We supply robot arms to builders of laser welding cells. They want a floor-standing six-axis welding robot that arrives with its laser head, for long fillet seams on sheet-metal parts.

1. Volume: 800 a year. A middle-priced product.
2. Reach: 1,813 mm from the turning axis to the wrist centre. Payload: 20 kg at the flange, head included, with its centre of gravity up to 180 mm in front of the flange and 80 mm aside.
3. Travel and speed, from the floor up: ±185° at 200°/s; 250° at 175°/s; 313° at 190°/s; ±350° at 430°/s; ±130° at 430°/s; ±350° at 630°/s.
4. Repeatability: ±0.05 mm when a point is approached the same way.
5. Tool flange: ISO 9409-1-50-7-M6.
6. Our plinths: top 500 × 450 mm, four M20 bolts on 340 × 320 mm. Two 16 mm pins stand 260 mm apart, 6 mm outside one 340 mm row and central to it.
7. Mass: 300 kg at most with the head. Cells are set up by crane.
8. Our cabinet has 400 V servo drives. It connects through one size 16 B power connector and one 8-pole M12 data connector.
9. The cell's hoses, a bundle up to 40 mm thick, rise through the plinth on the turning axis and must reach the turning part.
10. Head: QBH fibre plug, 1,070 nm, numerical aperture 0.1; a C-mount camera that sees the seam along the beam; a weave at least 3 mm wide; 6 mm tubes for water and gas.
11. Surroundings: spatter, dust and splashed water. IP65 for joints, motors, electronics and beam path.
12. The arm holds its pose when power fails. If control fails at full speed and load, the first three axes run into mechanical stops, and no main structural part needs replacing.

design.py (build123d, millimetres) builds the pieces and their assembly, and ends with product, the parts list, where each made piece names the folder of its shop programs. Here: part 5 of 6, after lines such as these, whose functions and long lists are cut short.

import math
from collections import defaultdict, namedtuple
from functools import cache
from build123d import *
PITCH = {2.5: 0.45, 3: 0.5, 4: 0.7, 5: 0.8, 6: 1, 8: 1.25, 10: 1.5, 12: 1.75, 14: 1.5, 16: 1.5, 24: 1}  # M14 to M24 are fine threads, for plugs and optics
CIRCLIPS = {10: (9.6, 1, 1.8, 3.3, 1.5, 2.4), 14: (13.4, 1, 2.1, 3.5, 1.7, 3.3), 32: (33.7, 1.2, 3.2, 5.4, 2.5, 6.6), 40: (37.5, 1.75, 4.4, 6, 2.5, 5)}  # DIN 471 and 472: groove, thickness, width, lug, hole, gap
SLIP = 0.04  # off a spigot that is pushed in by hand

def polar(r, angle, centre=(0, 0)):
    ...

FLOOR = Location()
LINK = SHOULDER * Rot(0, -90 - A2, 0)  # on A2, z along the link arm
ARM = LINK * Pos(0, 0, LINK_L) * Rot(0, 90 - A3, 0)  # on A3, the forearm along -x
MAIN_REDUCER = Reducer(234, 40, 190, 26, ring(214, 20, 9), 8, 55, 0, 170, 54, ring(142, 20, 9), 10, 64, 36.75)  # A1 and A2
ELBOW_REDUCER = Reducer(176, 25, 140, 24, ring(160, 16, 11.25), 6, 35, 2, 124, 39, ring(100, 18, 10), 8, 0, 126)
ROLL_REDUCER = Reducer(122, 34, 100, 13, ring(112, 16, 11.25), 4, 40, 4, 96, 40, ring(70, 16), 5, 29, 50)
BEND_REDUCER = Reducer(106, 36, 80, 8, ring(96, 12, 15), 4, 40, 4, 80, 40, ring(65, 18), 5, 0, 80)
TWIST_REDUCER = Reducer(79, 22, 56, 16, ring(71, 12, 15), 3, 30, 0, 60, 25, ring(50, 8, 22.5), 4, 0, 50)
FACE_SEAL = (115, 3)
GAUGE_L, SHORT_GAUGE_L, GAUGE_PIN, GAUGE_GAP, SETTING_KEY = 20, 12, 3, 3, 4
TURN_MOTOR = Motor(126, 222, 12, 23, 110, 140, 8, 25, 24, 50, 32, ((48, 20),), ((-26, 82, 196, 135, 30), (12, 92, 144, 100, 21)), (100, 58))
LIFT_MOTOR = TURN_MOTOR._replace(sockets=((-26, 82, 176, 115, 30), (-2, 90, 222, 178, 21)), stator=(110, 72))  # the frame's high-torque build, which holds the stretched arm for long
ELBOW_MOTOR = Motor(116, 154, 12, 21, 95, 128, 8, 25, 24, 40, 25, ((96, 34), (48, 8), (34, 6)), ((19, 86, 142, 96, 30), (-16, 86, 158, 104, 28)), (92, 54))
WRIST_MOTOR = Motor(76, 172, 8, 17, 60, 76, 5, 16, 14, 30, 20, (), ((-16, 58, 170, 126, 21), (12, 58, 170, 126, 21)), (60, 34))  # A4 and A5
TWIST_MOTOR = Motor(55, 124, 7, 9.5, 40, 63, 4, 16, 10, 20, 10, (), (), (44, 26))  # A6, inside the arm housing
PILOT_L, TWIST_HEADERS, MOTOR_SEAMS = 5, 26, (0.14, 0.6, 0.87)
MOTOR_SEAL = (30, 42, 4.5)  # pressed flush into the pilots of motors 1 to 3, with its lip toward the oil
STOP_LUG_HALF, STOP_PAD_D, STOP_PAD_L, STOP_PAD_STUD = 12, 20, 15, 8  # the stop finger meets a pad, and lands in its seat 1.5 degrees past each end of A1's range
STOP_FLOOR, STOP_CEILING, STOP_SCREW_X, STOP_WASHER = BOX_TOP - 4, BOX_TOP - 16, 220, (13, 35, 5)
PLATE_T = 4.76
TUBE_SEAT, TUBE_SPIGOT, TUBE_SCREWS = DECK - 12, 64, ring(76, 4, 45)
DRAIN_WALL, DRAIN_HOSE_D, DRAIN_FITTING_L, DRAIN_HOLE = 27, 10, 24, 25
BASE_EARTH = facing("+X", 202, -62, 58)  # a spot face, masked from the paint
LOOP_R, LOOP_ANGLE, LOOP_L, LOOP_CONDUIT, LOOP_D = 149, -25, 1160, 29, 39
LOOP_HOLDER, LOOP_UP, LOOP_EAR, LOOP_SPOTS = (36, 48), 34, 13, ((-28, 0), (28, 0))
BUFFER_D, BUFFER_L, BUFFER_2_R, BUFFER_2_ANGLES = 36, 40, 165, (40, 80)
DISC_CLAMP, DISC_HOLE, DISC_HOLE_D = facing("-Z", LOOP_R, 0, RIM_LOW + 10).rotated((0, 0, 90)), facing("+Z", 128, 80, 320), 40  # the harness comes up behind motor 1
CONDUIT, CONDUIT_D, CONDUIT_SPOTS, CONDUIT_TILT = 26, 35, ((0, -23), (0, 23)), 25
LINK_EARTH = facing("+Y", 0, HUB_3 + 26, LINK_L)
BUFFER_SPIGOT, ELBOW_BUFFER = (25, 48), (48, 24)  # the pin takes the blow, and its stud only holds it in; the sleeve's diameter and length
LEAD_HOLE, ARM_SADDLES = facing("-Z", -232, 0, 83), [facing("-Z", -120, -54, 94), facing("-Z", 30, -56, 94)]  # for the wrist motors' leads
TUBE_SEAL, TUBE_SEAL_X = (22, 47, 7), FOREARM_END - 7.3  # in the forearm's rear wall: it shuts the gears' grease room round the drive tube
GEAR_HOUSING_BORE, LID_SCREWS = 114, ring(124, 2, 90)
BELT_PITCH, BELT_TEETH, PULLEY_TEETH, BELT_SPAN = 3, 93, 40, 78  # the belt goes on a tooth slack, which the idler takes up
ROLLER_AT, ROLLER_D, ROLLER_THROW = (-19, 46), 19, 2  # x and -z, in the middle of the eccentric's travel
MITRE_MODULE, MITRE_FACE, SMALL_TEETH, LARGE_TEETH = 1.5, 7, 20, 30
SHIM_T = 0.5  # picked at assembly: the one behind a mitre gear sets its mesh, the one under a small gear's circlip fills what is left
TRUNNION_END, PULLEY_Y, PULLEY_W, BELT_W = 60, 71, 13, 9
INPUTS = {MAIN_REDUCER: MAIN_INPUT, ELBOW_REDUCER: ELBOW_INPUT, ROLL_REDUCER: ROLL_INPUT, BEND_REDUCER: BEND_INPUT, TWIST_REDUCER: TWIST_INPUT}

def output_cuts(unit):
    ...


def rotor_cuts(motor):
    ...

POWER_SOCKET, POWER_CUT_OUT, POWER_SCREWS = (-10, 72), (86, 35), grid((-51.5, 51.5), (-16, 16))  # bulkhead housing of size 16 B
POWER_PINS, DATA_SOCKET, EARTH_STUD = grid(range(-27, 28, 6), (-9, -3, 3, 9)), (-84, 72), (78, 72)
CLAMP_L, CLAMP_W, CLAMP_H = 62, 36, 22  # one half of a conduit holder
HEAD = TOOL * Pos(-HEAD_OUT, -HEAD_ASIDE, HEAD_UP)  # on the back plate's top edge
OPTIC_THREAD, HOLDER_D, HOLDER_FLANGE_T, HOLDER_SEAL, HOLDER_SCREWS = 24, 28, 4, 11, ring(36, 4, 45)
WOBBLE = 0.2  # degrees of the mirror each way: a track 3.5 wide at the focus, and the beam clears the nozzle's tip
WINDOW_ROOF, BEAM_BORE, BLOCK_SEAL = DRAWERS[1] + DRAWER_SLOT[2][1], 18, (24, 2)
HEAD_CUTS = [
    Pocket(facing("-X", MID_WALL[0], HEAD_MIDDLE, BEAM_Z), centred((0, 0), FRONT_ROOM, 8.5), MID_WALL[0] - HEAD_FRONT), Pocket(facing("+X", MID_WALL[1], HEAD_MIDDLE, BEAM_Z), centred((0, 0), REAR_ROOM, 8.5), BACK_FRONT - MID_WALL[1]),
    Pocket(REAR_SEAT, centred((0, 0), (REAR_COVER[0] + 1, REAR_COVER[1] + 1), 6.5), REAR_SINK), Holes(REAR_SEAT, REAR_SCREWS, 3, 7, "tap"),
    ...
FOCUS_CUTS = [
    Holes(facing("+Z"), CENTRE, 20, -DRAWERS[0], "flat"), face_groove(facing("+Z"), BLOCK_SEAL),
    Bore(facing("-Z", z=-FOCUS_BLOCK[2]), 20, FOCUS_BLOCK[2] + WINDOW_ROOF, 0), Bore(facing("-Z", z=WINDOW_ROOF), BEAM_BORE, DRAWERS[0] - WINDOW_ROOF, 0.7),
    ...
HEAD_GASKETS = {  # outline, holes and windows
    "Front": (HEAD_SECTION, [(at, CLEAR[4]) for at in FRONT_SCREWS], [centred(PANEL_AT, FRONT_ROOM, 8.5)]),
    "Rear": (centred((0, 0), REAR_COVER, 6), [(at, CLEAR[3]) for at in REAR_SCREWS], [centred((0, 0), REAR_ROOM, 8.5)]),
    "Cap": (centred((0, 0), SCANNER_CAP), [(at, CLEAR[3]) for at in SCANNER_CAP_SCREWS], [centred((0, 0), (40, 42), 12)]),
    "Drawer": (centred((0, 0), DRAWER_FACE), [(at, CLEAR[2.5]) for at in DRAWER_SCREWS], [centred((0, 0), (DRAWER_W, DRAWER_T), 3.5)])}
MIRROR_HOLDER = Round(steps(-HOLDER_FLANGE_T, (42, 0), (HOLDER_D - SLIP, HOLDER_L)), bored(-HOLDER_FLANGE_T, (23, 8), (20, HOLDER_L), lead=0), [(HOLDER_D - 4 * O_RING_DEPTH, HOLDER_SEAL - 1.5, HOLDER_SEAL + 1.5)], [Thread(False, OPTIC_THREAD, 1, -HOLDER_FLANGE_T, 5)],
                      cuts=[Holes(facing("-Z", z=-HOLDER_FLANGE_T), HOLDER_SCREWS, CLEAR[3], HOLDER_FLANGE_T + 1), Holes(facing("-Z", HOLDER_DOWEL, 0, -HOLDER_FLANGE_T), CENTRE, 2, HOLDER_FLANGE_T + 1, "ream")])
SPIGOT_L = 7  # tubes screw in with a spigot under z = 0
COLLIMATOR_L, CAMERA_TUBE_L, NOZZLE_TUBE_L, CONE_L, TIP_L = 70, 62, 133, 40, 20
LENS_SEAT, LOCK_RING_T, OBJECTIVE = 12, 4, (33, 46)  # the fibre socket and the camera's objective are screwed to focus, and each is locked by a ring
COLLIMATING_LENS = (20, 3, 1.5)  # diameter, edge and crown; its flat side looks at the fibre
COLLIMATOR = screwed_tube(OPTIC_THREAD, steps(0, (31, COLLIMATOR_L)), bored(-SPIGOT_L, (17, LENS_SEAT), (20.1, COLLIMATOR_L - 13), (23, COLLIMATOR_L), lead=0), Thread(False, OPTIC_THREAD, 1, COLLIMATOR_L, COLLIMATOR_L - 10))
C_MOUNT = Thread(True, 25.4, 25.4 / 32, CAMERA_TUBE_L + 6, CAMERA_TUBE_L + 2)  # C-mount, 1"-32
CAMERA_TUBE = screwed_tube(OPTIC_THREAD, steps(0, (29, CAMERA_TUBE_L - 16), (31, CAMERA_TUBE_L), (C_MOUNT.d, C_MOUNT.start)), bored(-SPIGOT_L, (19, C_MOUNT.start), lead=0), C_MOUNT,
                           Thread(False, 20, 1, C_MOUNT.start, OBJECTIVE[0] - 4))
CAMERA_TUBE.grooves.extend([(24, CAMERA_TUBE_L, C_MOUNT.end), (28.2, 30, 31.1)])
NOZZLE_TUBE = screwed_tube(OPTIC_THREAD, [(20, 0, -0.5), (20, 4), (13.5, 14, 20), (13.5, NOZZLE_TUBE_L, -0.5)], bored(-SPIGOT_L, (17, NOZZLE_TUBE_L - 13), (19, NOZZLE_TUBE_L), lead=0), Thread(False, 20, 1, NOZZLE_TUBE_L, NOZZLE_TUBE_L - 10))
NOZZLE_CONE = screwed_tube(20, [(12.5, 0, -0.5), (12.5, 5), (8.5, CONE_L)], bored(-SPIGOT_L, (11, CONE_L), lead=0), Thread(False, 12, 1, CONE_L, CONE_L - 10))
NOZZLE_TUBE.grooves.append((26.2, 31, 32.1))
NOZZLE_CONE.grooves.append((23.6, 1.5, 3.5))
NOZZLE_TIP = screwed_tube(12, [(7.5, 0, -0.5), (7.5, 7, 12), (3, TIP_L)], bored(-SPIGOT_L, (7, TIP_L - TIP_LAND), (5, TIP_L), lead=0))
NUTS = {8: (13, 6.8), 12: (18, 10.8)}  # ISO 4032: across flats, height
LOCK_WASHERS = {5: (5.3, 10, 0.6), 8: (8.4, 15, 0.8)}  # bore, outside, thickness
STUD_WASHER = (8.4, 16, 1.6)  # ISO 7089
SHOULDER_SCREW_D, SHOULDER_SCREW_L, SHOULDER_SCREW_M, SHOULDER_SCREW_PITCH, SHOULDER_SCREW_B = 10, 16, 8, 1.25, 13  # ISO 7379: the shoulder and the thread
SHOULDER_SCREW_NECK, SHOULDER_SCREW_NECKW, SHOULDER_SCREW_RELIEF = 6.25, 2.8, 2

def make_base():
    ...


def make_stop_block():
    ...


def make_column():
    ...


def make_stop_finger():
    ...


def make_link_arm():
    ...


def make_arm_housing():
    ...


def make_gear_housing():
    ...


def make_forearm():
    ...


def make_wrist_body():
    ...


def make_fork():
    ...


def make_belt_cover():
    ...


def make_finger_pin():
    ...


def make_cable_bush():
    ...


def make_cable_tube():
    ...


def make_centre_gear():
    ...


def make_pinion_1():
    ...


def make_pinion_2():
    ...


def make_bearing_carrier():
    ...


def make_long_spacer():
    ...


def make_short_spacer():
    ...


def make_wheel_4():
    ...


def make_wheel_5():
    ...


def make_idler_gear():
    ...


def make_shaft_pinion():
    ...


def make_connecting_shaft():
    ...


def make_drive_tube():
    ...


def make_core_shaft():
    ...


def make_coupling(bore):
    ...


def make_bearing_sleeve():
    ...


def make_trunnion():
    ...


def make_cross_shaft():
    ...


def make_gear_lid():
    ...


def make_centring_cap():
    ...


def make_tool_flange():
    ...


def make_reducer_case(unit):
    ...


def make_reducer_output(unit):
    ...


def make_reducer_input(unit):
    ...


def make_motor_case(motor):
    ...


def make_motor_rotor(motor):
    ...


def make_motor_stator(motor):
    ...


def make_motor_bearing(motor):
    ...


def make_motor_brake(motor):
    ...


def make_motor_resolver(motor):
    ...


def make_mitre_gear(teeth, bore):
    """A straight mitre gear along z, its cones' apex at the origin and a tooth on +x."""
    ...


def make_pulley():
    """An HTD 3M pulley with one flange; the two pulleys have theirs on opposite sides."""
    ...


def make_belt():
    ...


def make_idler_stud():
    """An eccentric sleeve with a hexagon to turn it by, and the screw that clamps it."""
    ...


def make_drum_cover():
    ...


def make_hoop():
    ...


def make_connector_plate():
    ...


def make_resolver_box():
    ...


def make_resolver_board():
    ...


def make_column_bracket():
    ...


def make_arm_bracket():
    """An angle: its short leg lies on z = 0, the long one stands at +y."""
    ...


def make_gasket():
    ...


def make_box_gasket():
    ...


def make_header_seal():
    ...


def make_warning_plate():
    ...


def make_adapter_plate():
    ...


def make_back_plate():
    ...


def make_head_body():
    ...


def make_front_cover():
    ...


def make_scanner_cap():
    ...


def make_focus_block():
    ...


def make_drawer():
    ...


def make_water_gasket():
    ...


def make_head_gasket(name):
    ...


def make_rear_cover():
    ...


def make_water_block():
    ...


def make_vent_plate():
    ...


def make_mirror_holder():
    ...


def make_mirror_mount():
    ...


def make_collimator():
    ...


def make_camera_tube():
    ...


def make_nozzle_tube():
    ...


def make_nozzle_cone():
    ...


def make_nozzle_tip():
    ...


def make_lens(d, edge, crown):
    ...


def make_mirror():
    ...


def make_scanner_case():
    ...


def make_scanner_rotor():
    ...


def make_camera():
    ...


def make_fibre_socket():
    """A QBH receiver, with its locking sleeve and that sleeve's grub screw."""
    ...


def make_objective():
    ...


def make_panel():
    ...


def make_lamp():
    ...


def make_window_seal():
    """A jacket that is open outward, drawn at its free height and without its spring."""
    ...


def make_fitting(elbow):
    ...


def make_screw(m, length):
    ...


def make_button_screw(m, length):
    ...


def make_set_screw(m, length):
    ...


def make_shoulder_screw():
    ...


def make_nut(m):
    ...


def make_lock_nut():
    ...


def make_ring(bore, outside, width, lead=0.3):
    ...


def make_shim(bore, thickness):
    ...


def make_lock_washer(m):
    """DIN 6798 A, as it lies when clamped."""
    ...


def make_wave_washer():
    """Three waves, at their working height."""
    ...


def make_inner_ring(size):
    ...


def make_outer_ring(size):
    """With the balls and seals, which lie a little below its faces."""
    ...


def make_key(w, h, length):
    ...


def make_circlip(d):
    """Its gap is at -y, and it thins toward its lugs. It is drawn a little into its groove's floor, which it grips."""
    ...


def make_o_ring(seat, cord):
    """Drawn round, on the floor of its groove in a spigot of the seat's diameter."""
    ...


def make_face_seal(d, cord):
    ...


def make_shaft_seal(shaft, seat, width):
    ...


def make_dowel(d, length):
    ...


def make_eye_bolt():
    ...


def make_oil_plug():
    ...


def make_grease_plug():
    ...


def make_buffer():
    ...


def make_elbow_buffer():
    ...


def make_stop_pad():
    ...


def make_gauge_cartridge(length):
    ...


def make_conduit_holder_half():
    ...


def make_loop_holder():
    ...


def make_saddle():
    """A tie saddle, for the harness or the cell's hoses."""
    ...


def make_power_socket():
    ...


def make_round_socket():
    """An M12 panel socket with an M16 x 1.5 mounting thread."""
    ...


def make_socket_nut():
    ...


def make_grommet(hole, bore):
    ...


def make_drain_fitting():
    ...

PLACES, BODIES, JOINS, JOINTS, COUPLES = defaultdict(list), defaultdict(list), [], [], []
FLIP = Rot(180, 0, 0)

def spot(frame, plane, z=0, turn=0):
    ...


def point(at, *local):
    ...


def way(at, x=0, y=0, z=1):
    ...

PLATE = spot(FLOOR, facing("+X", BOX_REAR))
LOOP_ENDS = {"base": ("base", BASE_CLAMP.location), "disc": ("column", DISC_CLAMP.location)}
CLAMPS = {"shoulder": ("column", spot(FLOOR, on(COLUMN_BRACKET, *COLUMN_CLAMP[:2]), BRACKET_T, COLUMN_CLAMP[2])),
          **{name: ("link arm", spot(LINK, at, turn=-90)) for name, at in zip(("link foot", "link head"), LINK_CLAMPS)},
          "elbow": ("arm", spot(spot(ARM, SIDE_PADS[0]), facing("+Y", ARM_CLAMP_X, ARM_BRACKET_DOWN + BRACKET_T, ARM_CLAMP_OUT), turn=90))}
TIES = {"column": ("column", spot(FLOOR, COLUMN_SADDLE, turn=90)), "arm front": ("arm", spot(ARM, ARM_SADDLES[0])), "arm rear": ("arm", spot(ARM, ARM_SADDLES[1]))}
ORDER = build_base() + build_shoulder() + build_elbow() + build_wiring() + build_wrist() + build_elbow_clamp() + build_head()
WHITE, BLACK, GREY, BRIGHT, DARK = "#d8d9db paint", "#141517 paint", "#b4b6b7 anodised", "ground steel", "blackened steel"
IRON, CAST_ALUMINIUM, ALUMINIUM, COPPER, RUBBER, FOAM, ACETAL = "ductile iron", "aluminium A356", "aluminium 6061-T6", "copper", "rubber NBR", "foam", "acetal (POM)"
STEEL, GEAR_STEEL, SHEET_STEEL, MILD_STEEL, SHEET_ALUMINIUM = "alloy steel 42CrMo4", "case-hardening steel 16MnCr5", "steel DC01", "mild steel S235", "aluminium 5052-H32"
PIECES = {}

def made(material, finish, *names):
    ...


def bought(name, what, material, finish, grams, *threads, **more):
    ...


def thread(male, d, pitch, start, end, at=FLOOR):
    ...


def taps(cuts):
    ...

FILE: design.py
def list_pieces():
    made(IRON, BLACK, "Base")
    made(IRON, WHITE, "Column", "Link arm")
    made(STEEL, WHITE, "Stop finger")
    made(CAST_ALUMINIUM, WHITE, "Arm housing", "Gear housing", "Forearm", "Wrist body", "Fork", "Belt cover")
    made(CAST_ALUMINIUM, BLACK, "Resolver box")
    made(SHEET_STEEL, BLACK, "Drum cover")
    made(MILD_STEEL, BLACK, "Hoop", "Connector plate", "Column bracket", "Arm bracket")
    made(GEAR_STEEL, BRIGHT, "Centre gear", "Pinion 1", "Pinion 2", "Wheel 4", "Wheel 5", "Idler gear", "Shaft pinion")
    made(STEEL, BRIGHT, "Finger pin", "Cable tube", "Connecting shaft", "Drive tube", "Core shaft", "Cross shaft", "Trunnion")
    made(STEEL, "steel", "Coupling 10", "Coupling 14", "Bearing carrier", "Long spacer", "Short spacer")
    made(STEEL, DARK, "Stop block")
    made(STEEL, "nickel", "Tool flange")
    made(ALUMINIUM, WHITE, "Gear lid", "Centring cap")
    made(ALUMINIUM, "aluminium", "Bearing sleeve")
    made(ALUMINIUM, GREY, "Adapter plate", "Back plate", "Head body", "Front cover", "Scanner cap", "Focus block", "Drawer", "Water block", "Mirror holder", "Mirror mount", "Collimator", "Camera tube", "Nozzle tube", "Nozzle cone")
    made(SHEET_ALUMINIUM, GREY, "Vent plate", "Rear cover")
    made(COPPER, "nickel", "Nozzle tip")
    made(ACETAL, "white plastic", "Cable bush")
    made(RUBBER, "black rubber", "Gasket", "Box gasket", "Water gasket", *(f"{name} gasket" for name in HEAD_GASKETS))
    made(FOAM, "black rubber", "Header seal")
    made("FR4", "green plastic", "Resolver board")
    for name, piece in (("Mirror holder", MIRROR_HOLDER), ("Collimator", COLLIMATOR), ("Camera tube", CAMERA_TUBE), ("Nozzle tube", NOZZLE_TUBE), ("Nozzle cone", NOZZLE_CONE), ("Nozzle tip", NOZZLE_TIP)):
        PIECES[name]["threads"] = [thread(*t) for t in piece.threads]
    PIECES["Head body"]["threads"], PIECES["Focus block"]["threads"] = taps(HEAD_CUTS), taps(FOCUS_CUTS)

    for name, unit, what, grams in (
            ("Main", MAIN_REDUCER, "hollow cycloidal reducer, size 120, 36.75:1, 1176 N m, with main bearings and seals", (7600, 11400, 1000)),
            ("Elbow", ELBOW_REDUCER, "cycloidal reducer, size 60, 126:1, 600 N m, with main bearings, seal and input gear", (3200, 5300, 400)),
            ("Roll", ROLL_REDUCER, "hollow strain wave reducer, size 32, 50:1, 76 N m, with crossed roller bearing 70 x 100 x 13 and seals", (1250, 1500, 400)),
            ("Bend", BEND_REDUCER, "strain wave reducer, high-torque series, size 25, 80:1, 82 N m, with crossed roller bearing and input shaft", (750, 600, 150)),
            ("Twist", TWIST_REDUCER, "strain wave reducer, size 17, 50:1, 21 N m, with crossed roller bearing and input shaft", (330, 280, 80))):
        bought(f"{name} reducer case", what, "steel", GREY if unit == TWIST_REDUCER else WHITE, grams[0])
        bought(f"{name} reducer output", what, "steel", DARK, grams[1], *taps(output_cuts(unit)))
        bought(f"{name} reducer input", what, "steel", BRIGHT, grams[2], *taps(INPUTS[unit].cuts))
    for name, motor, rating, grams in (("Motor 1", TURN_MOTOR, "2.8 kW, 9 N m, 7 A", 11500), ("Motor 2", LIFT_MOTOR, "3.2 kW, 11 N m, 8 A", 12000), ("Motor 3", ELBOW_MOTOR, "1.7 kW, 5.5 N m, 4.5 A", 7500),
                                       ("Wrist motor", WRIST_MOTOR, "0.75 kW, 1.6 N m, 2 A", 3200), ("Motor 6", TWIST_MOTOR, "0.4 kW, 0.7 N m, 1.2 A", 1400)):
        what = f"AC servo motor, {motor.frame} frame, 400 V, {rating}, up to 6000 rpm, with resolver, thermistor and 24 V brake"
        for part, material, finish, share in (("case", "aluminium", BLACK, 0.25), ("stator", "steel", "copper", 0.38), ("rotor", "steel", BRIGHT, 0.2), ("brake", "steel", DARK, 0.13), ("resolver", "steel", "brass", 0.02), ("bearing", "steel", BRIGHT, 0.01)):
            bought(f"{name} {part}", what, material, finish, round(grams * share), *taps(rotor_cuts(motor) if part == "rotor" else []))
    for name, teeth, bore, grams in (("Small", SMALL_TEETH, 10, 22), ("Large", LARGE_TEETH, 14, 85), ("Tube", LARGE_TEETH, 20, 62)):
        bought(f"{name} mitre gear", f"mitre gear, module {MITRE_MODULE}, {teeth} teeth, case-hardened and lapped, keyed bore {bore}", "steel", BRIGHT, grams)
    bought("Pulley", f"timing pulley HTD 3M, {PULLEY_TEETH} teeth, hubless, one flange, keyed bore 10", "aluminium 6061", "aluminium", 35)
    bought("Twist belt", f"timing belt round-tooth 3 mm, {BELT_W} wide, endless, {BELT_TEETH * BELT_PITCH} long, {BELT_TEETH} teeth", "rubber", "black rubber", 5.6, flexible=True)
    bought("Wave washer", "wave spring washer for bearing 608, 21.6 x 17.8 x 0.3, 30 N", "spring steel", BRIGHT, 0.28, flexible=True)
    bought("Idler stud", "eccentric belt tensioner, roller 19 x 9 on needles, throw 2, clamped by its M5 screw", "steel", DARK, 13, thread(True, 5, PITCH[5], 0, -7))
    bought("Idler roller", PIECES["Idler stud"]["bought"], "steel", BRIGHT, 13)
    bought("Shaft seal", "rotary shaft seal 60 x 80 x 8, type A, nbr", "rubber", "black rubber", 38.7)
    bought("Motor seal", "rotary shaft seal 30 x 42 x 4.5, type A, fkm", "rubber FKM", "black rubber", 6)
    bought("Tube seal", "rotary shaft seal 22 x 47 x 7, type A, fkm", "rubber FKM", "black rubber", 19)
    bought("Shoulder screw", "shoulder screw 10 x 16, M8, ISO 7379, 12.9", "alloy steel 12.9", DARK, 24.1, thread(True, 8, PITCH[8], -SHOULDER_SCREW_NECKW, -SHOULDER_SCREW_B))
    bought("Eye bolt", "lifting eye M12 with flat-sided ring, 340 kg, zinc-plated", "forged steel C15E", "zinc steel", 163, thread(True, 12, PITCH[12], 0, -20.5))
    bought("Oil plug", "screw plug DIN910 M16x1.5, steel, hexagon head 17, with captive seal", MILD_STEEL, "zinc steel", 37.4, thread(True, 16, PITCH[16], 0, -12))
    bought("Grease plug", "screw plug DIN908 M14x1.5, steel, hexagon socket 6, with captive seal", MILD_STEEL, "zinc steel", 18, thread(True, 14, PITCH[14], 0, -12))
    bought("Buffer", f"stop buffer {BUFFER_D} x {BUFFER_L}, polyurethane on a steel core, stud M10", "steel", "black rubber", 150, thread(True, 10, PITCH[10], 0, -15))
    bought("Elbow buffer", f"stop buffer {ELBOW_BUFFER[0]} x {ELBOW_BUFFER[1]}, polyurethane on a hardened steel pin {BUFFER_SPIGOT[0]}, stud M8", "steel", "black rubber", 320, thread(True, 8, PITCH[8], -BUFFER_SPIGOT[1], -BUFFER_SPIGOT[1] - 12))
    bought("Stop pad", f"stop pad {STOP_PAD_D} x {STOP_PAD_L}, polyurethane 90 Shore A on a steel plate, stud M6", "steel", "black rubber", 12, thread(True, 6, PITCH[6], 0, -STOP_PAD_STUD))
    bought("Heavy washer", "heavy washer DIN 6340 for M12, 13 x 35 x 5, hardened", "steel", DARK, 33)
    for name, length, grams in (("Gauge cartridge", GAUGE_L, 9), ("Short gauge cartridge", SHORT_GAUGE_L, 6)):
        bought(name, f"zeroing cartridge M8 x {length}, with sprung gauge pin and cap", "steel", "zinc steel", grams, thread(True, 8, PITCH[8], 0, -length))
    bought("Grommet", "push-in cable grommet for a 20 mm hole, bore 14, NBR", "rubber", "black rubber", 3.5)
    bought("Disc grommet", f"push-in cable grommet for a {DISC_HOLE_D} mm hole, bore 32, NBR", "rubber", "black rubber", 9)
    bought("Loop holder", f"holder for corrugated conduit NW {LOOP_CONDUIT}, with latched lid and rounded mouths", "PA6", "black plastic", 62)
    bought("Conduit holder half", f"half shell of a holder for corrugated conduit NW {CONDUIT}, with rounded mouths", "PA6", "black plastic", 33)
    bought("Drain fitting", f"push-in fitting M16x1.5 with sealant-coated thread, {DRAIN_HOSE_D} mm tube, straight, all metal, FKM seal", "brass", "nickel", 45, thread(True, 16, PITCH[16], 0, -10))
    bought("Saddle", "cable tie saddle for M5", "PA6", "black plastic", 3)
    bought("Power socket", "heavy-duty connector, bulkhead housing 16 B, 40 crimp pins and earth, 500 V, 16 A", "aluminium", BLACK, 230)
    bought("Round socket", "M12 panel socket, 8 poles, mounting thread M16x1.5", "brass", "nickel", 18, thread(True, 16, PITCH[16], 0, -9))
    bought("Socket nut", "lock nut M16x1.5, brass", "brass", "nickel", 3, thread(False, 16, PITCH[16], 0, 3))
    bought("Scanner case", "galvanometer scanner motor, 15 V, 0.6 A, 0.008 N m, with position sensor and 1070 nm mirror", "aluminium", BLACK, 40)
    bought("Scanner rotor", PIECES["Scanner case"]["bought"], "steel", "chrome", 5)
    bought("Camera", "seam camera, C-mount, with video and supply socket", "aluminium", GREY, 140, thread(False, C_MOUNT.d, C_MOUNT.pitch, 0, 7.5))
    bought("Fibre socket", "QBH fibre receiver, M24x1", "stainless steel 304", "stainless steel", 190, thread(True, OPTIC_THREAD, 1, 0, -SPIGOT_L - LOCK_RING_T))
    bought("Socket lock ring", "lock ring M24x1, 32 x 4", "stainless steel 304", "stainless steel", 11, thread(False, OPTIC_THREAD, 1, 0, LOCK_RING_T))
    bought("Objective", "camera objective M20x1, achromat 15, f 40, with a filter that blocks 1070 nm", "aluminium", BLACK, 5, thread(True, 20, 1, 0, OBJECTIVE[1] - OBJECTIVE[0]))
    bought("Objective glass", PIECES["Objective"]["bought"], "glass", "clear", 3.5)
    bought("Objective lock ring", "threaded retaining ring M20x1, bore 16", "aluminium", BLACK, 0.9, thread(True, 20, 1, 0, 3))
    bought("Panel", "self-adhesive status panel with six LEDs and resistors, 24 V", "PC", "black plastic", 4)
    bought("Panel lamp", PIECES["Panel"]["bought"], "PC", "white plastic", 0.1)
    bought("Warning plate", "self-adhesive warning plate 60 x 40 x 0.5, aluminium, printed 'The brake comes off with this motor: first hang or prop the arm'", "aluminium", "#f2c11c paint", 3.2)
    bought("Window seal", "spring-energised PTFE face seal 20 x 25 x 3.1, for a protective window", "PTFE", "white plastic", 0.7, flexible=True)
    for name, kind in (("Straight fitting", "straight"), ("Elbow fitting", "elbow")):
        bought(name, f"push-in fitting M6, 6 mm tube, {kind}, all metal, 16 bar", "brass", "nickel", 12, thread(True, 6, PITCH[6], 0, -5))
    for name, what, grams in (("Fixed mirror", "elliptical mirror 24 x 34", 3), ("Dichroic mirror", "elliptical dichroic mirror 24 x 34", 3), ("Collimating lens", "plano-convex lens 20, f 75", 2.5),
                              ("Focusing lens", "plano-convex lens 25, f 250", 3.6), ("Protective window", "protective window 25 x 2", 2.2)):
        bought(name, f"{what}, fused silica, coated for 1070 nm", "glass", "clear", grams)
    for m, grams in ((5, 0.23), (8, 0.7)):
        bought(f"Earth lock washer M{m}", f"serrated lock washer DIN6798 A for M{m}", "spring steel", "zinc steel", grams)
    PIECES.update({"Dowel": {"bought": "ISO2338 6x16"}, "Washer M8": {"bought": "ISO7089 M8"}, **{f"Nut M{m}": {"bought": f"ISO4032 M{m}"} for m in NUTS}})
    for name in PLACES:
        size = name.split()[-1]
        for start, standard in (("Screw M", "ISO4762"), ("Button screw", "ISO7380"), ("Set screw", "ISO4026"), ("Lock nut", "ISO7040"), ("O-ring", "ORING"), ("Dowel ", "ISO2338")):
            if name.startswith(start):
                PIECES[name] = {"bought": f"{standard} {size}", **({"finish": DARK if size in ("M3x20", "M3x25", "M4x10", "M6x16") else "zinc steel"} if "M" in size else {})}
        if name.startswith("Bearing 6810"):
            bought(name, "thin section bearing 6810-2RS, 50 x 65 x 7, radial, greased for life, 6.1 kN", "bearing steel", BRIGHT, 26)
        elif name.startswith("Bearing 6908"):
            bought(name, "deep groove ball bearing 6908 C3, 40 x 62 x 12, open, 13.7 kN", "bearing steel", BRIGHT, 56)
        elif name.startswith("Bearing 6700"):
            bought(name, "thin section bearing 6700-2Z, 10 x 15 x 4, greased for life, 0.85 kN, 15000 rpm", "bearing steel", BRIGHT, 0.5 if "inner" in name else 1.4)
        elif name.startswith("Bearing 6"):
            PIECES[name] = {"bought": f"BEARING {name.split()[1]}"}
        elif name.startswith("Key"):
            bought(name, f"parallel key DIN6885 A {size.replace('x', ' x ')}, steel C45", "steel C45", BRIGHT, round(0.0075 * math.prod(map(int, size.split("x"))), 1))
        elif name.startswith("Shim"):
            bore, outside, t = map(float, size.split("x"))
            bought(name, f"shim ring DIN 988 {size.replace('x', ' x ')}", "spring steel", BRIGHT, round(0.0062 * (outside ** 2 - bore ** 2) * t, 2))
        elif name.startswith("Circlip"):
            groove, t, width, *_ = CIRCLIPS[int(size)]
            bought(name, f"{'shaft circlip DIN 471' if groove < int(size) else 'bore circlip DIN 472'} {size} x {t}, groove {groove} x {t + 0.1:.1f}", "spring steel", DARK, round(0.024 * groove * t * width, 1), flexible=True)
    return PIECES


# ================================================================ Wiring
# Supplies, all from the cabinet: six 400 V drives (7, 8, 4.5, 2, 2 and 1.2 A) and two switched 24 V brake rails (2.4 and 1.2 A) come in at the power socket;
# the cabinet's stop circuit cuts both. 24 V, 0.3 A for the resolver board comes in at the data socket; the board steps it down to 13 V for the six resolvers' excitation.
# The laser's own controller feeds the head through its two sockets: 15 V, 0.6 A for the scanner and 24 V, 0.1 A for the panel.
# Those two leads, the fibre, the camera's lead and the hoses belong to the cell, and plug in at the head.
DATA_NETS = ("+24V", "GND", "TX+", "TX-", "RX+", "RX-")
COLOURS = ("white", "brown", "green", "yellow", "grey", "pink", "blue", "red")  # DIN 47100


def resolver_nets(n):
    """Four twisted pairs, and the drain wire of their screen."""
    return *(f"{pair}{n}{pole}" for pair in ("EXC", "SIN", "COS") for pole in "+-"), f"TEMP{n}", "GND", "SCREEN"


def wire_end(copy, by, at, **more):
    return {"on": copy, "by": by, "at": point(at), "out": way(at), "row": way(at, 1, 0, 0), **more}


def earth_ring(screw, m, at):
    """A ring terminal under an earth screw and its washer."""
    return {"on": screw, "by": f"ring M{m}", "at": point(at), "out": way(at, 1, 0, 0), "row": way(at)}


def hold(at, *local, **more):
    return {"at": point(at, *local), "along": way(at, 1, 0, 0), **more}


def arm_harness():
    """From the connector plate round A1 in the drum, round A2, through the link arm and round A3 to the six motors."""
    insert, block = PLATE * Pos(*POWER_SOCKET, PLATE_T - 8) * FLIP, PLACES["Motor 6 case"][0] * Pos(0, -TWIST_MOTOR.frame / 2 - 5, TWIST_HEADERS)
    ends = {"power": wire_end("Power socket-1", "ferrule", insert, pins={str(k): point(insert, *s, 0) for k, s in enumerate(POWER_PINS, 1)}),  # turned crimp contacts
            "link": earth_ring("Screw M5x10-1", 5, spot(LINK, LINK_EARTH, turn=90)),
            "m6": wire_end("Motor 6 case-1", "Micro-Fit 2x3", block * Pos(-9, 0)), "r6": wire_end("Motor 6 case-1", "Micro-Fit 2x5", block * Pos(6, 0))}
    for n, (name, motor, k) in enumerate((("Motor 1", TURN_MOTOR, 1), ("Motor 2", LIFT_MOTOR, 1), ("Motor 3", ELBOW_MOTOR, 1), ("Wrist motor", WRIST_MOTOR, 1), ("Wrist motor", WRIST_MOTOR, 2)), 1):
        for end, (x, out, _, mouth, d) in zip("mr", motor.sockets):
            ends[f"{end}{n}"] = wire_end(f"{name} case-{k}", f"M{23 if d > 25 else 17} {8 if end == 'm' else 9}", PLACES[f"{name} case"][k - 1] * Pos(x, -out, mouth) * FLIP, fitted_in_place=True,
                                         keyed="coded insert and numbered sleeve", **({"exit": way(ARM, -1, 0, 0)} if n == 3 else {"after": f"@motor {n}"} if n > 3 else {}))
    wires, cables = [["PE", "power.37", "link.1", "1.5 mm2 flex 600 V green-yellow", 0]], []
    for n, (size, amps, brake) in enumerate(((1.5, 7, 0.8), (1.5, 8, 0.8), (1.5, 4.5, 0.8), (0.75, 2, 0.4), (0.75, 2, 0.4), (0.75, 1.2, 0.4)), 1):
        cores = [(f"U{n}", size, "600 V brown", amps), ("PE", size, "600 V green-yellow", 0), (f"V{n}", size, "600 V black", amps), (f"W{n}", size, "600 V grey", amps),
                 (f"BRAKE{(n + 2) // 3}", 0.5, "600 V red", brake), ("BRAKE0V", 0.5, "600 V blue", brake)]
        wires += [[net, f"power.{6 * (n - 1) + k}", f"m{n}.{k}", f"{mm2} mm2 flex {colour}", a] for k, (net, mm2, colour, a) in enumerate(cores, 1)]
        ends[f"j{n}"] = {"board": "Resolver board-1", "ref": f"J{n}", "keyed": "numbered sleeve"}
        cables.append({"kind": "8x0.14 screened robot cable, twisted pairs, with drain wire", "d": 5.4, "from": f"j{n}", "to": f"r{n}",
                       "cores": [[net, str(k), str(k), colour, 0.05] for k, (net, colour) in enumerate(zip(resolver_nets(n), (*COLOURS, "black")), 1)]})
    holds = {name: hold(at, 0, 0, CLAMP_H, by=f"Conduit holder half-{2 * k}") for k, (name, (_, at)) in enumerate(CLAMPS.items(), 1)}
    holds.update({name: hold(at, 0, 0, LOOP_UP, by=f"Loop holder-{k}") for k, (name, (_, at)) in enumerate(LOOP_ENDS.items(), 1)})
    holds.update({name: hold(at, 0, 0, 17, tie=f"Saddle-{PLACES['Saddle'].index(at) + 1}") for name, (_, at) in TIES.items()})
    holds["elbow"]["after"] = holds["elbow"]["by"]
    holds["fan"] = hold(Pos(162, 4, 96) * Rot(0, 0, 45) * Rot(0, -65, 0))
    holds["neck"] = hold(DISC_HOLE.location * Pos(-2, 6, 24) * Rot(0, 0, 100) * Rot(0, -62, 0))
    holds["tap"] = hold(LINK * Pos(0, 122, 600) * Rot(0, -90, 0))
    holds["fork"] = hold(ARM * Pos(-290, 20, 40) * Rot(0, 0, -45))
    # Corrugated PA12 conduit guards the bundle across all three joints; in the drum it slides in cable grease. Runs that stand still have a closed, spatter-proof sleeve
    sleeved = lambda *via: {"via": list(via), "cover": "sleeve"}
    conduit = lambda bore, *via: {"via": list(via), "cover": f"conduit {bore}"}
    rolling = [[*polar(LOOP_R, angle), z] for angle, z in ((-60, 46), (-90, 40), (-120, 44), (-152, 78), (-166, 160), (-152, 240), (-120, 272), (-80, 272), (-45, 260))]
    runs = [
        ["power", 160, "base"], *[[f"j{n}", length, "fan"] for n, length in enumerate((138, 118, 104, 98, 104, 120), 1)], ["fan", 98, "base"],
        conduit(LOOP_CONDUIT, "base", LOOP_L, *rolling, "disc"), sleeved("disc", 146, point(DISC_HOLE.location, 0, 0, -8), "neck"), sleeved("neck", 200, [95, 76, 410], [46, 72, 442], "column"),
        *[sleeved("column", length, [14, -10, 452], [13, -70, 452], end) for end, length in (("m1", 225), ("r1", 265), ("m2", 170), ("r2", 250))],
        sleeved("neck", 117, "shoulder"), conduit(CONDUIT, "shoulder", 590, [60, 325, 415], [-90, 320, 510], "link foot"),
        sleeved("link foot", 496, "tap"), sleeved("tap", 98, "link head"), ["tap", 200, point(LINK, 40, 135, 680), point(LINK, 30, 138, 730), "link"],
        conduit(CONDUIT, "link head", 620, point(ARM, -25, 280, 5), point(ARM, -200, 325, 68), "elbow"), sleeved("elbow", 148, "fork"),
        *[sleeved("fork", 182, point(ARM * LEAD_HOLE.location), point(ARM * LEAD_HOLE.location, 0, 0, -24), end) for end in ("m6", "r6")], sleeved("fork", 203, "arm front"), *[sleeved("fork", 225, end) for end in ("m3", "r3")],
        sleeved("arm front", 158, "arm rear"), *[sleeved("arm rear", length, end) for end, length in (("m4", 115), ("r4", 120), ("m5", 150), ("r5", 170))]]
    return {"name": "Arm", "after": "Conduit holder half-5", "ends": ends, "holds": holds, "runs": runs, "wires": wires, "cables": cables}


def data_harness():
    ends = {"socket": wire_end("Round socket-1", "lead", PLATE * Pos(*DATA_SOCKET, PLATE_T - 9) * FLIP, pitch=1.6), "board": {"board": "Resolver board-1", "ref": "J7", "keyed": "red housing"}}
    return {"name": "Data", "after": "@resolver box", "ends": ends, "holds": {}, "runs": [{"via": ["socket", 95, "board"], "cover": "twisted"}],
            "wires": [[net, f"socket.{k}", f"board.{k}", f"AWG24 {colour}", 0.3 if k < 3 else 0.02] for k, (net, colour) in enumerate(zip(DATA_NETS, COLOURS), 1)]}


def earth_harness(name, after, side, ring, length):
    """From one of the power socket's two earth terminals to the plate's stud or to the base. The column and the arm are earthed through their motors, the link arm by its own wire."""
    ends = {"socket": wire_end("Power socket-1", "ferrule", PLATE * Pos(POWER_SOCKET[0] + side * 37, POWER_SOCKET[1], PLATE_T - 8) * FLIP), "stud": ring}
    return {"name": name, "after": after, "ends": ends, "holds": {}, "runs": [["socket", length, "stud"]], "wires": [["PE", "socket.1", "stud.1", "2.5 mm2 flex 600 V green-yellow", 0]]}


def drain_hose():
    ends = {end: wire_end(f"Drain fitting-{k}", "fitting", at * Pos(0, 0, 6)) for k, (end, at) in enumerate(zip(("deck", "wall"), PLACES["Drain fitting"]), 1)}
    return {"name": "Oil drain", "after": "Drain fitting-2", "ends": ends, "holds": {}, "runs": [["deck", 212, [105, 6, 90], "wall"]], "cables": [{"kind": f"PU hose {DRAIN_HOSE_D}x8", "d": DRAIN_HOSE_D, "from": "deck", "to": "wall"}]}


def head_harness(name, end, socket, length, points, nets, amps):
    """The leads of one of the head's sockets, dressed clear of the beam."""
    at = PLACES["Round socket"][socket - 1] * Pos(0, 0, -9) * FLIP
    return {"name": name, "after": "Round socket-3", "ends": {"unit": end, "socket": wire_end(f"Round socket-{socket}", "lead", at, pitch=1.4)}, "holds": {},
            "runs": [{"via": ["unit", length, *(point(HEAD, *p) for p in points), "socket"], "dressed": True}],
            "wires": [[net, f"unit.{k}", f"socket.{k}", f"AWG28 PTFE {colour}", amps if k < 3 else 0.02] for k, (net, colour) in enumerate(zip(nets, COLOURS), 1)]}


def harnesses():
    scanner, panel = wire_end("Scanner case-1", "JST SH 6", PLACES["Scanner case"][0] * Pos(0, 0, 6)), wire_end("Panel-1", "JST SH 7", PLACES["Panel"][0] * FLIP)
    stud = PLATE * Pos(*EARTH_STUD) * FLIP
    stud_screw = f"Screw M8x25-{PLACES['Screw M8x25'].index(stud * Pos(0, 0, LOCK_WASHERS[8][2])) + 1}"
    return [arm_harness(), data_harness(), drain_hose(), earth_harness("Earth", "Nut M8-1", 1, earth_ring(stud_screw, 8, stud * Rot(0, 0, -135)), 85),
            earth_harness("Base earth", "Screw M5x10-2", -1, earth_ring("Screw M5x10-2", 5, spot(FLOOR, BASE_EARTH, turn=90)), 90),
            head_harness("Scanner", scanner, 2, 142, [(-145, 27, 8), (-145, 18, -6), (-145, 18, -27), (-130, 11, -33), (-106, 10, -33), (-103, -28, -36)], ("COIL+", "COIL-", "SENSOR+", "SENSOR0V", "POS_A", "POS_B"), 0.6),
            head_harness("Panel", panel, 3, 178, [(-163, 8, -52), (-158, 8, -69), (-132, 8, -69), (-128, 6, -38), (-106, 5, -38), (-79, -28, -42)], ("LAMP0V", *(f"LAMP{k}" for k in range(1, 7))), 0.1)]


def flows():
    """Cooling water through its block, and shield gas from under the window to the tip."""
    water, (gas,), (tip,) = PLACES["Straight fitting"], PLACES["Elbow fitting"], PLACES["Nozzle tip"]
    return [{"of": "water", "bar": 4, "in": point(water[0], 0, 0, 17), "out": point(water[1], 0, 0, 17), "bore": 2.5},
            {"of": "argon", "bar": 0.1, "in": point(gas, 0, 19, 10.5), "out": point(tip, 0, 0, TIP_L - 2), "bore": 2.5}]


# ================================================================ At work: a fillet weld 750 long and round a corner, then a turn to the next table
AXES = ("A1", "A2", "A3", "A4", "A5", "A6")
SEAM = [(20.4, -5.1, 30.3, 19.7, -17.4, -29.7), (13.5, -8.1, 34.2, 20.7, -20.1, -24), (6.2, -9.8, 36.3, 21.4, -22.7, -17.6), (-1.2, -10.2, 36.9, 21.9, -25.2, -10.7),
        (-8.7, -9.3, 35.8, 21.8, -27.3, -3.6), (-15.8, -7.2, 33, 21.3, -29, 3.7), (-23.9, -15.8, 45.5, 2.1, -39.2, 22.7), (-33.3, -21.2, 55.1, -22.5, -40.8, 49.4)]
NEXT_TABLE = (155, 12, -8, 90, -30, 0)
SHOW = [{"move": dict(zip(AXES, SEAM[0])), "seconds": 0.8},
        *({"move": {**dict(zip(AXES, pose)), "wobble": WOBBLE * (-1) ** k}, "seconds": 0.4, "steady": True} for k, pose in enumerate(SEAM[1:])),
        {"move": {"A2": -28, "A3": 30, "wobble": 0}, "seconds": 0.4}, {"move": dict(zip(AXES, NEXT_TABLE)), "seconds": 1.5}, {"move": dict.fromkeys(AXES, 0), "seconds": 1.3}]


if __name__ == "__main__":
    assembly = Compound(children=[
        PLACES["Base"][0] * make_base(),  # Base-1
        PLACES["Cable tube"][0] * make_cable_tube(),  # Cable tube-1
        *[at * make_oil_plug() for at in PLACES["Oil plug"]],  # Oil plug
        PLACES["Drum cover"][0] * make_drum_cover(),  # Drum cover-1
        PLACES["Hoop"][0] * make_hoop(),  # Hoop-1
        PLACES["Column"][0] * make_column(),  # Column-1
        PLACES["Shaft seal"][0] * make_shaft_seal(60, 80, 8),  # Shaft seal-1
        PLACES["Stop finger"][0] * make_stop_finger(),  # Stop finger-1
        PLACES["Finger pin"][0] * make_finger_pin(),  # Finger pin-1
        PLACES["Stop block"][0] * make_stop_block(),  # Stop block-1
        PLACES["Heavy washer"][0] * make_ring(*STOP_WASHER),  # Heavy washer-1
        PLACES["Nut M12"][0] * make_nut(12),  # Nut M12-1
        *[at * make_stop_pad() for at in PLACES["Stop pad"]],  # Stop pad
        *[at * make_cable_bush() for at in PLACES["Cable bush"]],  # Cable bush
        *[at * make_reducer_case(MAIN_REDUCER) for at in PLACES["Main reducer case"]],  # Main reducer case
        *[at * make_reducer_output(MAIN_REDUCER) for at in PLACES["Main reducer output"]],  # Main reducer output
        *[at * make_reducer_input(MAIN_REDUCER) for at in PLACES["Main reducer input"]],  # Main reducer input
        *[at * make_centre_gear() for at in PLACES["Centre gear"]],  # Centre gear
        PLACES["Motor 1 case"][0] * make_motor_case(TURN_MOTOR),  # Motor 1 case-1
        PLACES["Motor 1 stator"][0] * make_motor_stator(TURN_MOTOR),  # Motor 1 stator-1
        PLACES["Motor 1 brake"][0] * make_motor_brake(TURN_MOTOR),  # Motor 1 brake-1
        PLACES["Motor 1 resolver"][0] * make_motor_resolver(TURN_MOTOR),  # Motor 1 resolver-1
        *[at * make_motor_bearing(TURN_MOTOR) for at in PLACES["Motor 1 bearing"]],  # Motor 1 bearing
        PLACES["Motor 1 rotor"][0] * make_motor_rotor(TURN_MOTOR),  # Motor 1 rotor-1
        *[at * make_shaft_seal(MOTOR_SEAL[0] - SLIP, *MOTOR_SEAL[1:]) for at in PLACES["Motor seal"]],  # Motor seal
        PLACES["Pinion 1"][0] * make_pinion_1(),  # Pinion 1-1
        PLACES["Motor 2 case"][0] * make_motor_case(LIFT_MOTOR),  # Motor 2 case-1
        PLACES["Motor 2 stator"][0] * make_motor_stator(LIFT_MOTOR),  # Motor 2 stator-1
        PLACES["Motor 2 brake"][0] * make_motor_brake(LIFT_MOTOR),  # Motor 2 brake-1
        PLACES["Motor 2 resolver"][0] * make_motor_resolver(LIFT_MOTOR),  # Motor 2 resolver-1
        *[at * make_motor_bearing(LIFT_MOTOR) for at in PLACES["Motor 2 bearing"]],  # Motor 2 bearing
        PLACES["Motor 2 rotor"][0] * make_motor_rotor(LIFT_MOTOR),  # Motor 2 rotor-1
        PLACES["Pinion 2"][0] * make_pinion_2(),  # Pinion 2-1
        PLACES["Bearing carrier"][0] * make_bearing_carrier(),  # Bearing carrier-1
        *[at * make_buffer() for at in PLACES["Buffer"]],  # Buffer
        PLACES["Eye bolt"][0] * make_eye_bolt(),  # Eye bolt-1
        *[at * make_gauge_cartridge(GAUGE_L) for at in PLACES["Gauge cartridge"]],  # Gauge cartridge
        PLACES["Short gauge cartridge"][0] * make_gauge_cartridge(SHORT_GAUGE_L),  # Short gauge cartridge-1
        PLACES["Elbow buffer"][0] * make_elbow_buffer(),  # Elbow buffer-1
        PLACES["Column bracket"][0] * make_column_bracket(),  # Column bracket-1
        PLACES["Link arm"][0] * make_link_arm(),  # Link arm-1
        *[at * make_lock_washer(5) for at in PLACES["Earth lock washer M5"]],  # Earth lock washer M5
        *[at * make_saddle() for at in PLACES["Saddle"]],  # Saddle
        PLACES["Arm housing"][0] * make_arm_housing(),  # Arm housing-1
        PLACES["Elbow reducer case"][0] * make_reducer_case(ELBOW_REDUCER),  # Elbow reducer case-1
        PLACES["Elbow reducer output"][0] * make_reducer_output(ELBOW_REDUCER),  # Elbow reducer output-1
        PLACES["Elbow reducer input"][0] * make_reducer_input(ELBOW_REDUCER),  # Elbow reducer input-1
        PLACES["Motor 3 case"][0] * make_motor_case(ELBOW_MOTOR),  # Motor 3 case-1
        PLACES["Motor 3 stator"][0] * make_motor_stator(ELBOW_MOTOR),  # Motor 3 stator-1
        PLACES["Motor 3 brake"][0] * make_motor_brake(ELBOW_MOTOR),  # Motor 3 brake-1
        PLACES["Motor 3 resolver"][0] * make_motor_resolver(ELBOW_MOTOR),  # Motor 3 resolver-1
        *[at * make_motor_bearing(ELBOW_MOTOR) for at in PLACES["Motor 3 bearing"]],  # Motor 3 bearing
        PLACES["Motor 3 rotor"][0] * make_motor_rotor(ELBOW_MOTOR),  # Motor 3 rotor-1
        *[at * make_loop_holder() for at in PLACES["Loop holder"]],  # Loop holder
        *[at * make_lock_nut() for at in PLACES["Lock nut M6"]],  # Lock nut M6
        *[at * make_conduit_holder_half() for at in PLACES["Conduit holder half"]],  # Conduit holder half
        PLACES["Grommet"][0] * make_grommet(20, 14),  # Grommet-1
        PLACES["Disc grommet"][0] * make_grommet(DISC_HOLE_D, 32),  # Disc grommet-1
        *[at * make_drain_fitting() for at in PLACES["Drain fitting"]],  # Drain fitting
        *[at * make_ring(*STUD_WASHER, 0) for at in PLACES["Washer M8"]],  # Washer M8
        PLACES["Connector plate"][0] * make_connector_plate(),  # Connector plate-1
        PLACES["Power socket"][0] * make_power_socket(),  # Power socket-1

        *[at * make_round_socket() for at in PLACES["Round socket"]],  # Round socket
        PLACES["Socket nut"][0] * make_socket_nut(),  # Socket nut-1
        PLACES["Earth lock washer M8"][0] * make_lock_washer(8),  # Earth lock washer M8-1
        *[at * make_nut(8) for at in PLACES["Nut M8"]],  # Nut M8
        PLACES["Resolver box"][0] * make_resolver_box(),  # Resolver box-1
        PLACES["Resolver board"][0] * make_resolver_board(),  # Resolver board-1
        PLACES["Box gasket"][0] * make_box_gasket(),  # Box gasket-1
        PLACES["Header seal"][0] * make_header_seal(),  # Header seal-1
        *[at * make_warning_plate() for at in PLACES["Warning plate"]],  # Warning plate
        PLACES["Gear housing"][0] * make_gear_housing(),  # Gear housing-1
        PLACES["Roll reducer case"][0] * make_reducer_case(ROLL_REDUCER),  # Roll reducer case-1
        PLACES["Roll reducer output"][0] * make_reducer_output(ROLL_REDUCER),  # Roll reducer output-1
        PLACES["Roll reducer input"][0] * make_reducer_input(ROLL_REDUCER),  # Roll reducer input-1
        PLACES["Wheel 4"][0] * make_wheel_4(),  # Wheel 4-1
        PLACES["Forearm"][0] * make_forearm(),  # Forearm-1
        PLACES["Tube seal"][0] * make_shaft_seal(*TUBE_SEAL),  # Tube seal-1
        PLACES["Wrist body"][0] * make_wrist_body(),  # Wrist body-1
        *[at * make_grease_plug() for at in PLACES["Grease plug"]],  # Grease plug
        PLACES["Bearing sleeve"][0] * make_bearing_sleeve(),  # Bearing sleeve-1
        PLACES["Drive tube"][0] * make_drive_tube(),  # Drive tube-1
        PLACES["Tube mitre gear"][0] * make_mitre_gear(LARGE_TEETH, 20),  # Tube mitre gear-1
        PLACES["Core shaft"][0] * make_core_shaft(),  # Core shaft-1
        *[at * make_mitre_gear(SMALL_TEETH, 10) for at in PLACES["Small mitre gear"]],  # Small mitre gear
        PLACES["Bend reducer case"][0] * make_reducer_case(BEND_REDUCER),  # Bend reducer case-1
        PLACES["Bend reducer output"][0] * make_reducer_output(BEND_REDUCER),  # Bend reducer output-1
        PLACES["Bend reducer input"][0] * make_reducer_input(BEND_REDUCER),  # Bend reducer input-1
        PLACES["Large mitre gear"][0] * make_mitre_gear(LARGE_TEETH, 14),  # Large mitre gear-1
        PLACES["Fork"][0] * make_fork(),  # Fork-1
        *[at * make_trunnion() for at in PLACES["Trunnion"]],  # Trunnion
        *[at * make_cross_shaft() for at in PLACES["Cross shaft"]],  # Cross shaft
        PLACES["Centring cap"][0] * make_centring_cap(),  # Centring cap-1
        PLACES["Twist reducer case"][0] * make_reducer_case(TWIST_REDUCER),  # Twist reducer case-1
        PLACES["Twist reducer output"][0] * make_reducer_output(TWIST_REDUCER),  # Twist reducer output-1
        PLACES["Twist reducer input"][0] * make_reducer_input(TWIST_REDUCER),  # Twist reducer input-1
        *[at * make_pulley() for at in PLACES["Pulley"]],  # Pulley
        PLACES["Twist belt"][0] * make_belt(),  # Twist belt-1
        PLACES["Idler stud"][0] * make_idler_stud(),  # Idler stud-1
        PLACES["Idler roller"][0] * make_ring(11, ROLLER_D, BELT_W),  # Idler roller-1
        PLACES["Gasket"][0] * make_gasket(),  # Gasket-1
        PLACES["Belt cover"][0] * make_belt_cover(),  # Belt cover-1
        PLACES["Tool flange"][0] * make_tool_flange(),  # Tool flange-1
        PLACES["Gear lid"][0] * make_gear_lid(),  # Gear lid-1
        PLACES["Wheel 5"][0] * make_wheel_5(),  # Wheel 5-1
        PLACES["Idler gear"][0] * make_idler_gear(),  # Idler gear-1
        PLACES["Shoulder screw"][0] * make_shoulder_screw(),  # Shoulder screw-1
        *[at * make_connecting_shaft() for at in PLACES["Connecting shaft"]],  # Connecting shaft
        *[at * make_shaft_pinion() for at in PLACES["Shaft pinion"]],  # Shaft pinion
        *[at * make_long_spacer() for at in PLACES["Long spacer"]],  # Long spacer
        *[at * make_short_spacer() for at in PLACES["Short spacer"]],  # Short spacer
        *[at * make_wave_washer() for at in PLACES["Wave washer"]],  # Wave washer
        PLACES["Motor 6 case"][0] * make_motor_case(TWIST_MOTOR),  # Motor 6 case-1
        PLACES["Motor 6 stator"][0] * make_motor_stator(TWIST_MOTOR),  # Motor 6 stator-1
        PLACES["Motor 6 brake"][0] * make_motor_brake(TWIST_MOTOR),  # Motor 6 brake-1
        PLACES["Motor 6 resolver"][0] * make_motor_resolver(TWIST_MOTOR),  # Motor 6 resolver-1
        *[at * make_motor_bearing(TWIST_MOTOR) for at in PLACES["Motor 6 bearing"]],  # Motor 6 bearing
        PLACES["Motor 6 rotor"][0] * make_motor_rotor(TWIST_MOTOR),  # Motor 6 rotor-1
        PLACES["Coupling 10"][0] * make_coupling(10),  # Coupling 10-1
        PLACES["Set screw M3x4"][0] * make_set_screw(3, 4),  # Set screw M3x4-1
        *[at * make_motor_case(WRIST_MOTOR) for at in PLACES["Wrist motor case"]],  # Wrist motor case
        *[at * make_motor_stator(WRIST_MOTOR) for at in PLACES["Wrist motor stator"]],  # Wrist motor stator
        *[at * make_motor_brake(WRIST_MOTOR) for at in PLACES["Wrist motor brake"]],  # Wrist motor brake
        *[at * make_motor_resolver(WRIST_MOTOR) for at in PLACES["Wrist motor resolver"]],  # Wrist motor resolver
        *[at * make_motor_bearing(WRIST_MOTOR) for at in PLACES["Wrist motor bearing"]],  # Wrist motor bearing
        *[at * make_motor_rotor(WRIST_MOTOR) for at in PLACES["Wrist motor rotor"]],  # Wrist motor rotor
        *[at * make_coupling(14) for at in PLACES["Coupling 14"]],  # Coupling 14
        *[at * make_set_screw(4, 5) for at in PLACES["Set screw M4x5"]],  # Set screw M4x5
        PLACES["Arm bracket"][0] * make_arm_bracket(),  # Arm bracket-1
        PLACES["Head body"][0] * make_head_body(),  # Head body-1
        PLACES["Mirror holder"][0] * make_mirror_holder(),  # Mirror holder-1
        PLACES["Mirror mount"][0] * make_mirror_mount(),  # Mirror mount-1
        *[at * make_set_screw(3, 5) for at in PLACES["Set screw M3x5"]],  # Set screw M3x5
        PLACES["Set screw M8x8"][0] * make_set_screw(8, 8),  # Set screw M8x8-1
        PLACES["Dowel 2x8"][0] * make_dowel(2, 8),  # Dowel 2x8-1
        PLACES["Fixed mirror"][0] * make_mirror(),  # Fixed mirror-1
        PLACES["Dichroic mirror"][0] * make_mirror(),  # Dichroic mirror-1
        PLACES["Scanner case"][0] * make_scanner_case(),  # Scanner case-1
        PLACES["Scanner rotor"][0] * make_scanner_rotor(),  # Scanner rotor-1
        PLACES["Scanner cap"][0] * make_scanner_cap(),  # Scanner cap-1
        PLACES["Front cover"][0] * make_front_cover(),  # Front cover-1
        PLACES["Rear cover"][0] * make_rear_cover(),  # Rear cover-1
        PLACES["Front gasket"][0] * make_head_gasket("Front"),  # Front gasket-1
        PLACES["Rear gasket"][0] * make_head_gasket("Rear"),  # Rear gasket-1
        PLACES["Cap gasket"][0] * make_head_gasket("Cap"),  # Cap gasket-1
        *[at * make_head_gasket("Drawer") for at in PLACES["Drawer gasket"]],  # Drawer gasket
        PLACES["Panel"][0] * make_panel(),  # Panel-1
        *[at * make_lamp() for at in PLACES["Panel lamp"]],  # Panel lamp
        PLACES["Vent plate"][0] * make_vent_plate(),  # Vent plate-1
        PLACES["Collimator"][0] * make_collimator(),  # Collimator-1
        PLACES["Collimating lens"][0] * make_lens(*COLLIMATING_LENS),  # Collimating lens-1
        PLACES["Fibre socket"][0] * make_fibre_socket(),  # Fibre socket-1
        PLACES["Camera tube"][0] * make_camera_tube(),  # Camera tube-1
        PLACES["Socket lock ring"][0] * make_ring(OPTIC_THREAD, 32, LOCK_RING_T),  # Socket lock ring-1
        PLACES["Objective"][0] * make_objective(),  # Objective-1
        PLACES["Objective glass"][0] * make_lens(15, 6, 1),  # Objective glass-1
        PLACES["Objective lock ring"][0] * make_ring(16, 20, 3),  # Objective lock ring-1
        PLACES["Camera"][0] * make_camera(),  # Camera-1
        PLACES["Focus block"][0] * make_focus_block(),  # Focus block-1
        PLACES["Elbow fitting"][0] * make_fitting(True),  # Elbow fitting-1
        *[at * make_drawer() for at in PLACES["Drawer"]],  # Drawer
        PLACES["Focusing lens"][0] * make_lens(25, 3, 0.7),  # Focusing lens-1
        PLACES["Protective window"][0] * make_lens(25, 2, 0),  # Protective window-1
        PLACES["Window seal"][0] * make_window_seal(),  # Window seal-1
        PLACES["Nozzle tube"][0] * make_nozzle_tube(),  # Nozzle tube-1
        PLACES["Nozzle cone"][0] * make_nozzle_cone(),  # Nozzle cone-1
        PLACES["Nozzle tip"][0] * make_nozzle_tip(),  # Nozzle tip-1
        PLACES["Dowel"][0] * make_dowel(6, 16),  # Dowel-1
        PLACES["Dowel 4x12"][0] * make_dowel(4, 12),  # Dowel 4x12-1
        PLACES["Dowel 4x24"][0] * make_dowel(4, 24),  # Dowel 4x24-1
        PLACES["Adapter plate"][0] * make_adapter_plate(),  # Adapter plate-1
        PLACES["Back plate"][0] * make_back_plate(),  # Back plate-1
        PLACES["Water block"][0] * make_water_block(),  # Water block-1
        PLACES["Water gasket"][0] * make_water_gasket(),  # Water gasket-1
        *[at * make_fitting(False) for at in PLACES["Straight fitting"]],  # Straight fitting
        PLACES["Bearing 6800 inner ring"][0] * make_inner_ring(6800),  # Bearing 6800 inner ring-1
        PLACES["Bearing 6800 outer ring"][0] * make_outer_ring(6800),  # Bearing 6800 outer ring-1
        *[at * make_inner_ring(6804) for at in PLACES["Bearing 6804 inner ring"]],  # Bearing 6804 inner ring
        *[at * make_outer_ring(6804) for at in PLACES["Bearing 6804 outer ring"]],  # Bearing 6804 outer ring
        PLACES["Bearing 6810 inner ring"][0] * make_inner_ring(6810),  # Bearing 6810 inner ring-1
        PLACES["Bearing 6810 outer ring"][0] * make_outer_ring(6810),  # Bearing 6810 outer ring-1
        *[at * make_inner_ring(6900) for at in PLACES["Bearing 6900 inner ring"]],  # Bearing 6900 inner ring
        *[at * make_outer_ring(6900) for at in PLACES["Bearing 6900 outer ring"]],  # Bearing 6900 outer ring
        *[at * make_inner_ring(6908) for at in PLACES["Bearing 6908 inner ring"]],  # Bearing 6908 inner ring
        *[at * make_outer_ring(6908) for at in PLACES["Bearing 6908 outer ring"]],  # Bearing 6908 outer ring
        PLACES["Bearing 6700 inner ring"][0] * make_inner_ring(6700),  # Bearing 6700 inner ring-1
        PLACES["Bearing 6700 outer ring"][0] * make_outer_ring(6700),  # Bearing 6700 outer ring-1
        PLACES["O-ring 24x2"][0] * make_face_seal(*BLOCK_SEAL),  # O-ring 24x2-1
        *[at * make_o_ring(HOLDER_D, 2) for at in PLACES["O-ring 25x2"]],  # O-ring 25x2
        PLACES["O-ring 61x2"][0] * make_o_ring(TUBE_SPIGOT, 2),  # O-ring 61x2-1
        PLACES["O-ring 92x2"][0] * make_o_ring(ELBOW_MOTOR.pilot_d, 2),  # O-ring 92x2-1
        *[at * make_o_ring(TURN_MOTOR.pilot_d, 2) for at in PLACES["O-ring 107x2"]],  # O-ring 107x2
        PLACES["O-ring 111x2"][0] * make_o_ring(GEAR_HOUSING_BORE, 2),  # O-ring 111x2-1
        *[at * make_face_seal(*FACE_SEAL) for at in PLACES["O-ring 115x3"]],  # O-ring 115x3
        PLACES["O-ring 135x3"][0] * make_o_ring(ELBOW_REDUCER.pilot_d, 3),  # O-ring 135x3-1
        *[at * make_o_ring(MAIN_REDUCER.pilot_d, 3) for at in PLACES["O-ring 185x3"]],  # O-ring 185x3
        *[at * make_circlip(10) for at in PLACES["Circlip 10"]],  # Circlip 10
        PLACES["Circlip 14"][0] * make_circlip(14),  # Circlip 14-1
        PLACES["Circlip 32"][0] * make_circlip(32),  # Circlip 32-1
        *[at * make_circlip(40) for at in PLACES["Circlip 40"]],  # Circlip 40
        *[at * make_shim(10, SHIM_T) for at in PLACES["Shim 10x16x0.5"]],  # Shim 10x16x0.5
        PLACES["Shim 10x16x1"][0] * make_shim(10, 1),  # Shim 10x16x1-1
        PLACES["Shim 14x20x0.5"][0] * make_shim(14, SHIM_T),  # Shim 14x20x0.5-1
        PLACES["Shim 20x28x0.5"][0] * make_shim(20, SHIM_T),  # Shim 20x28x0.5-1
        *[at * make_key(3, 3, 8) for at in PLACES["Key 3x3x8"]],  # Key 3x3x8
        *[at * make_key(3, 3, 10) for at in PLACES["Key 3x3x10"]],  # Key 3x3x10
        *[at * make_key(3, 3, 16) for at in PLACES["Key 3x3x16"]],  # Key 3x3x16
        PLACES["Key 5x5x12"][0] * make_key(5, 5, 12),  # Key 5x5x12-1
        *[at * make_key(5, 5, 20) for at in PLACES["Key 5x5x20"]],  # Key 5x5x20
        PLACES["Key 8x7x25"][0] * make_key(8, 7, 25),  # Key 8x7x25-1
        *[at * make_key(8, 7, 32) for at in PLACES["Key 8x7x32"]],  # Key 8x7x32
        *[at * make_button_screw(3, 6) for at in PLACES["Button screw M3x6"]],  # Button screw M3x6
        *[at * make_button_screw(3, 10) for at in PLACES["Button screw M3x10"]],  # Button screw M3x10
        *[at * make_button_screw(5, 10) for at in PLACES["Button screw M5x10"]],  # Button screw M5x10
        *[at * make_screw(2.5, 8) for at in PLACES["Screw M2.5x8"]],  # Screw M2.5x8
        *[at * make_screw(3, 8) for at in PLACES["Screw M3x8"]],  # Screw M3x8
        *[at * make_screw(3, 10) for at in PLACES["Screw M3x10"]],  # Screw M3x10
        *[at * make_screw(3, 20) for at in PLACES["Screw M3x20"]],  # Screw M3x20
        *[at * make_screw(3, 25) for at in PLACES["Screw M3x25"]],  # Screw M3x25
        *[at * make_screw(3, 30) for at in PLACES["Screw M3x30"]],  # Screw M3x30
        *[at * make_screw(4, 10) for at in PLACES["Screw M4x10"]],  # Screw M4x10
        *[at * make_screw(4, 12) for at in PLACES["Screw M4x12"]],  # Screw M4x12
        *[at * make_screw(4, 16) for at in PLACES["Screw M4x16"]],  # Screw M4x16
        *[at * make_screw(4, 20) for at in PLACES["Screw M4x20"]],  # Screw M4x20
        *[at * make_screw(4, 40) for at in PLACES["Screw M4x40"]],  # Screw M4x40
        *[at * make_screw(5, 10) for at in PLACES["Screw M5x10"]],  # Screw M5x10
        *[at * make_screw(5, 12) for at in PLACES["Screw M5x12"]],  # Screw M5x12
        *[at * make_screw(5, 16) for at in PLACES["Screw M5x16"]],  # Screw M5x16
        *[at * make_screw(5, 20) for at in PLACES["Screw M5x20"]],  # Screw M5x20
        *[at * make_screw(5, 25) for at in PLACES["Screw M5x25"]],  # Screw M5x25
        *[at * make_screw(5, 30) for at in PLACES["Screw M5x30"]],  # Screw M5x30
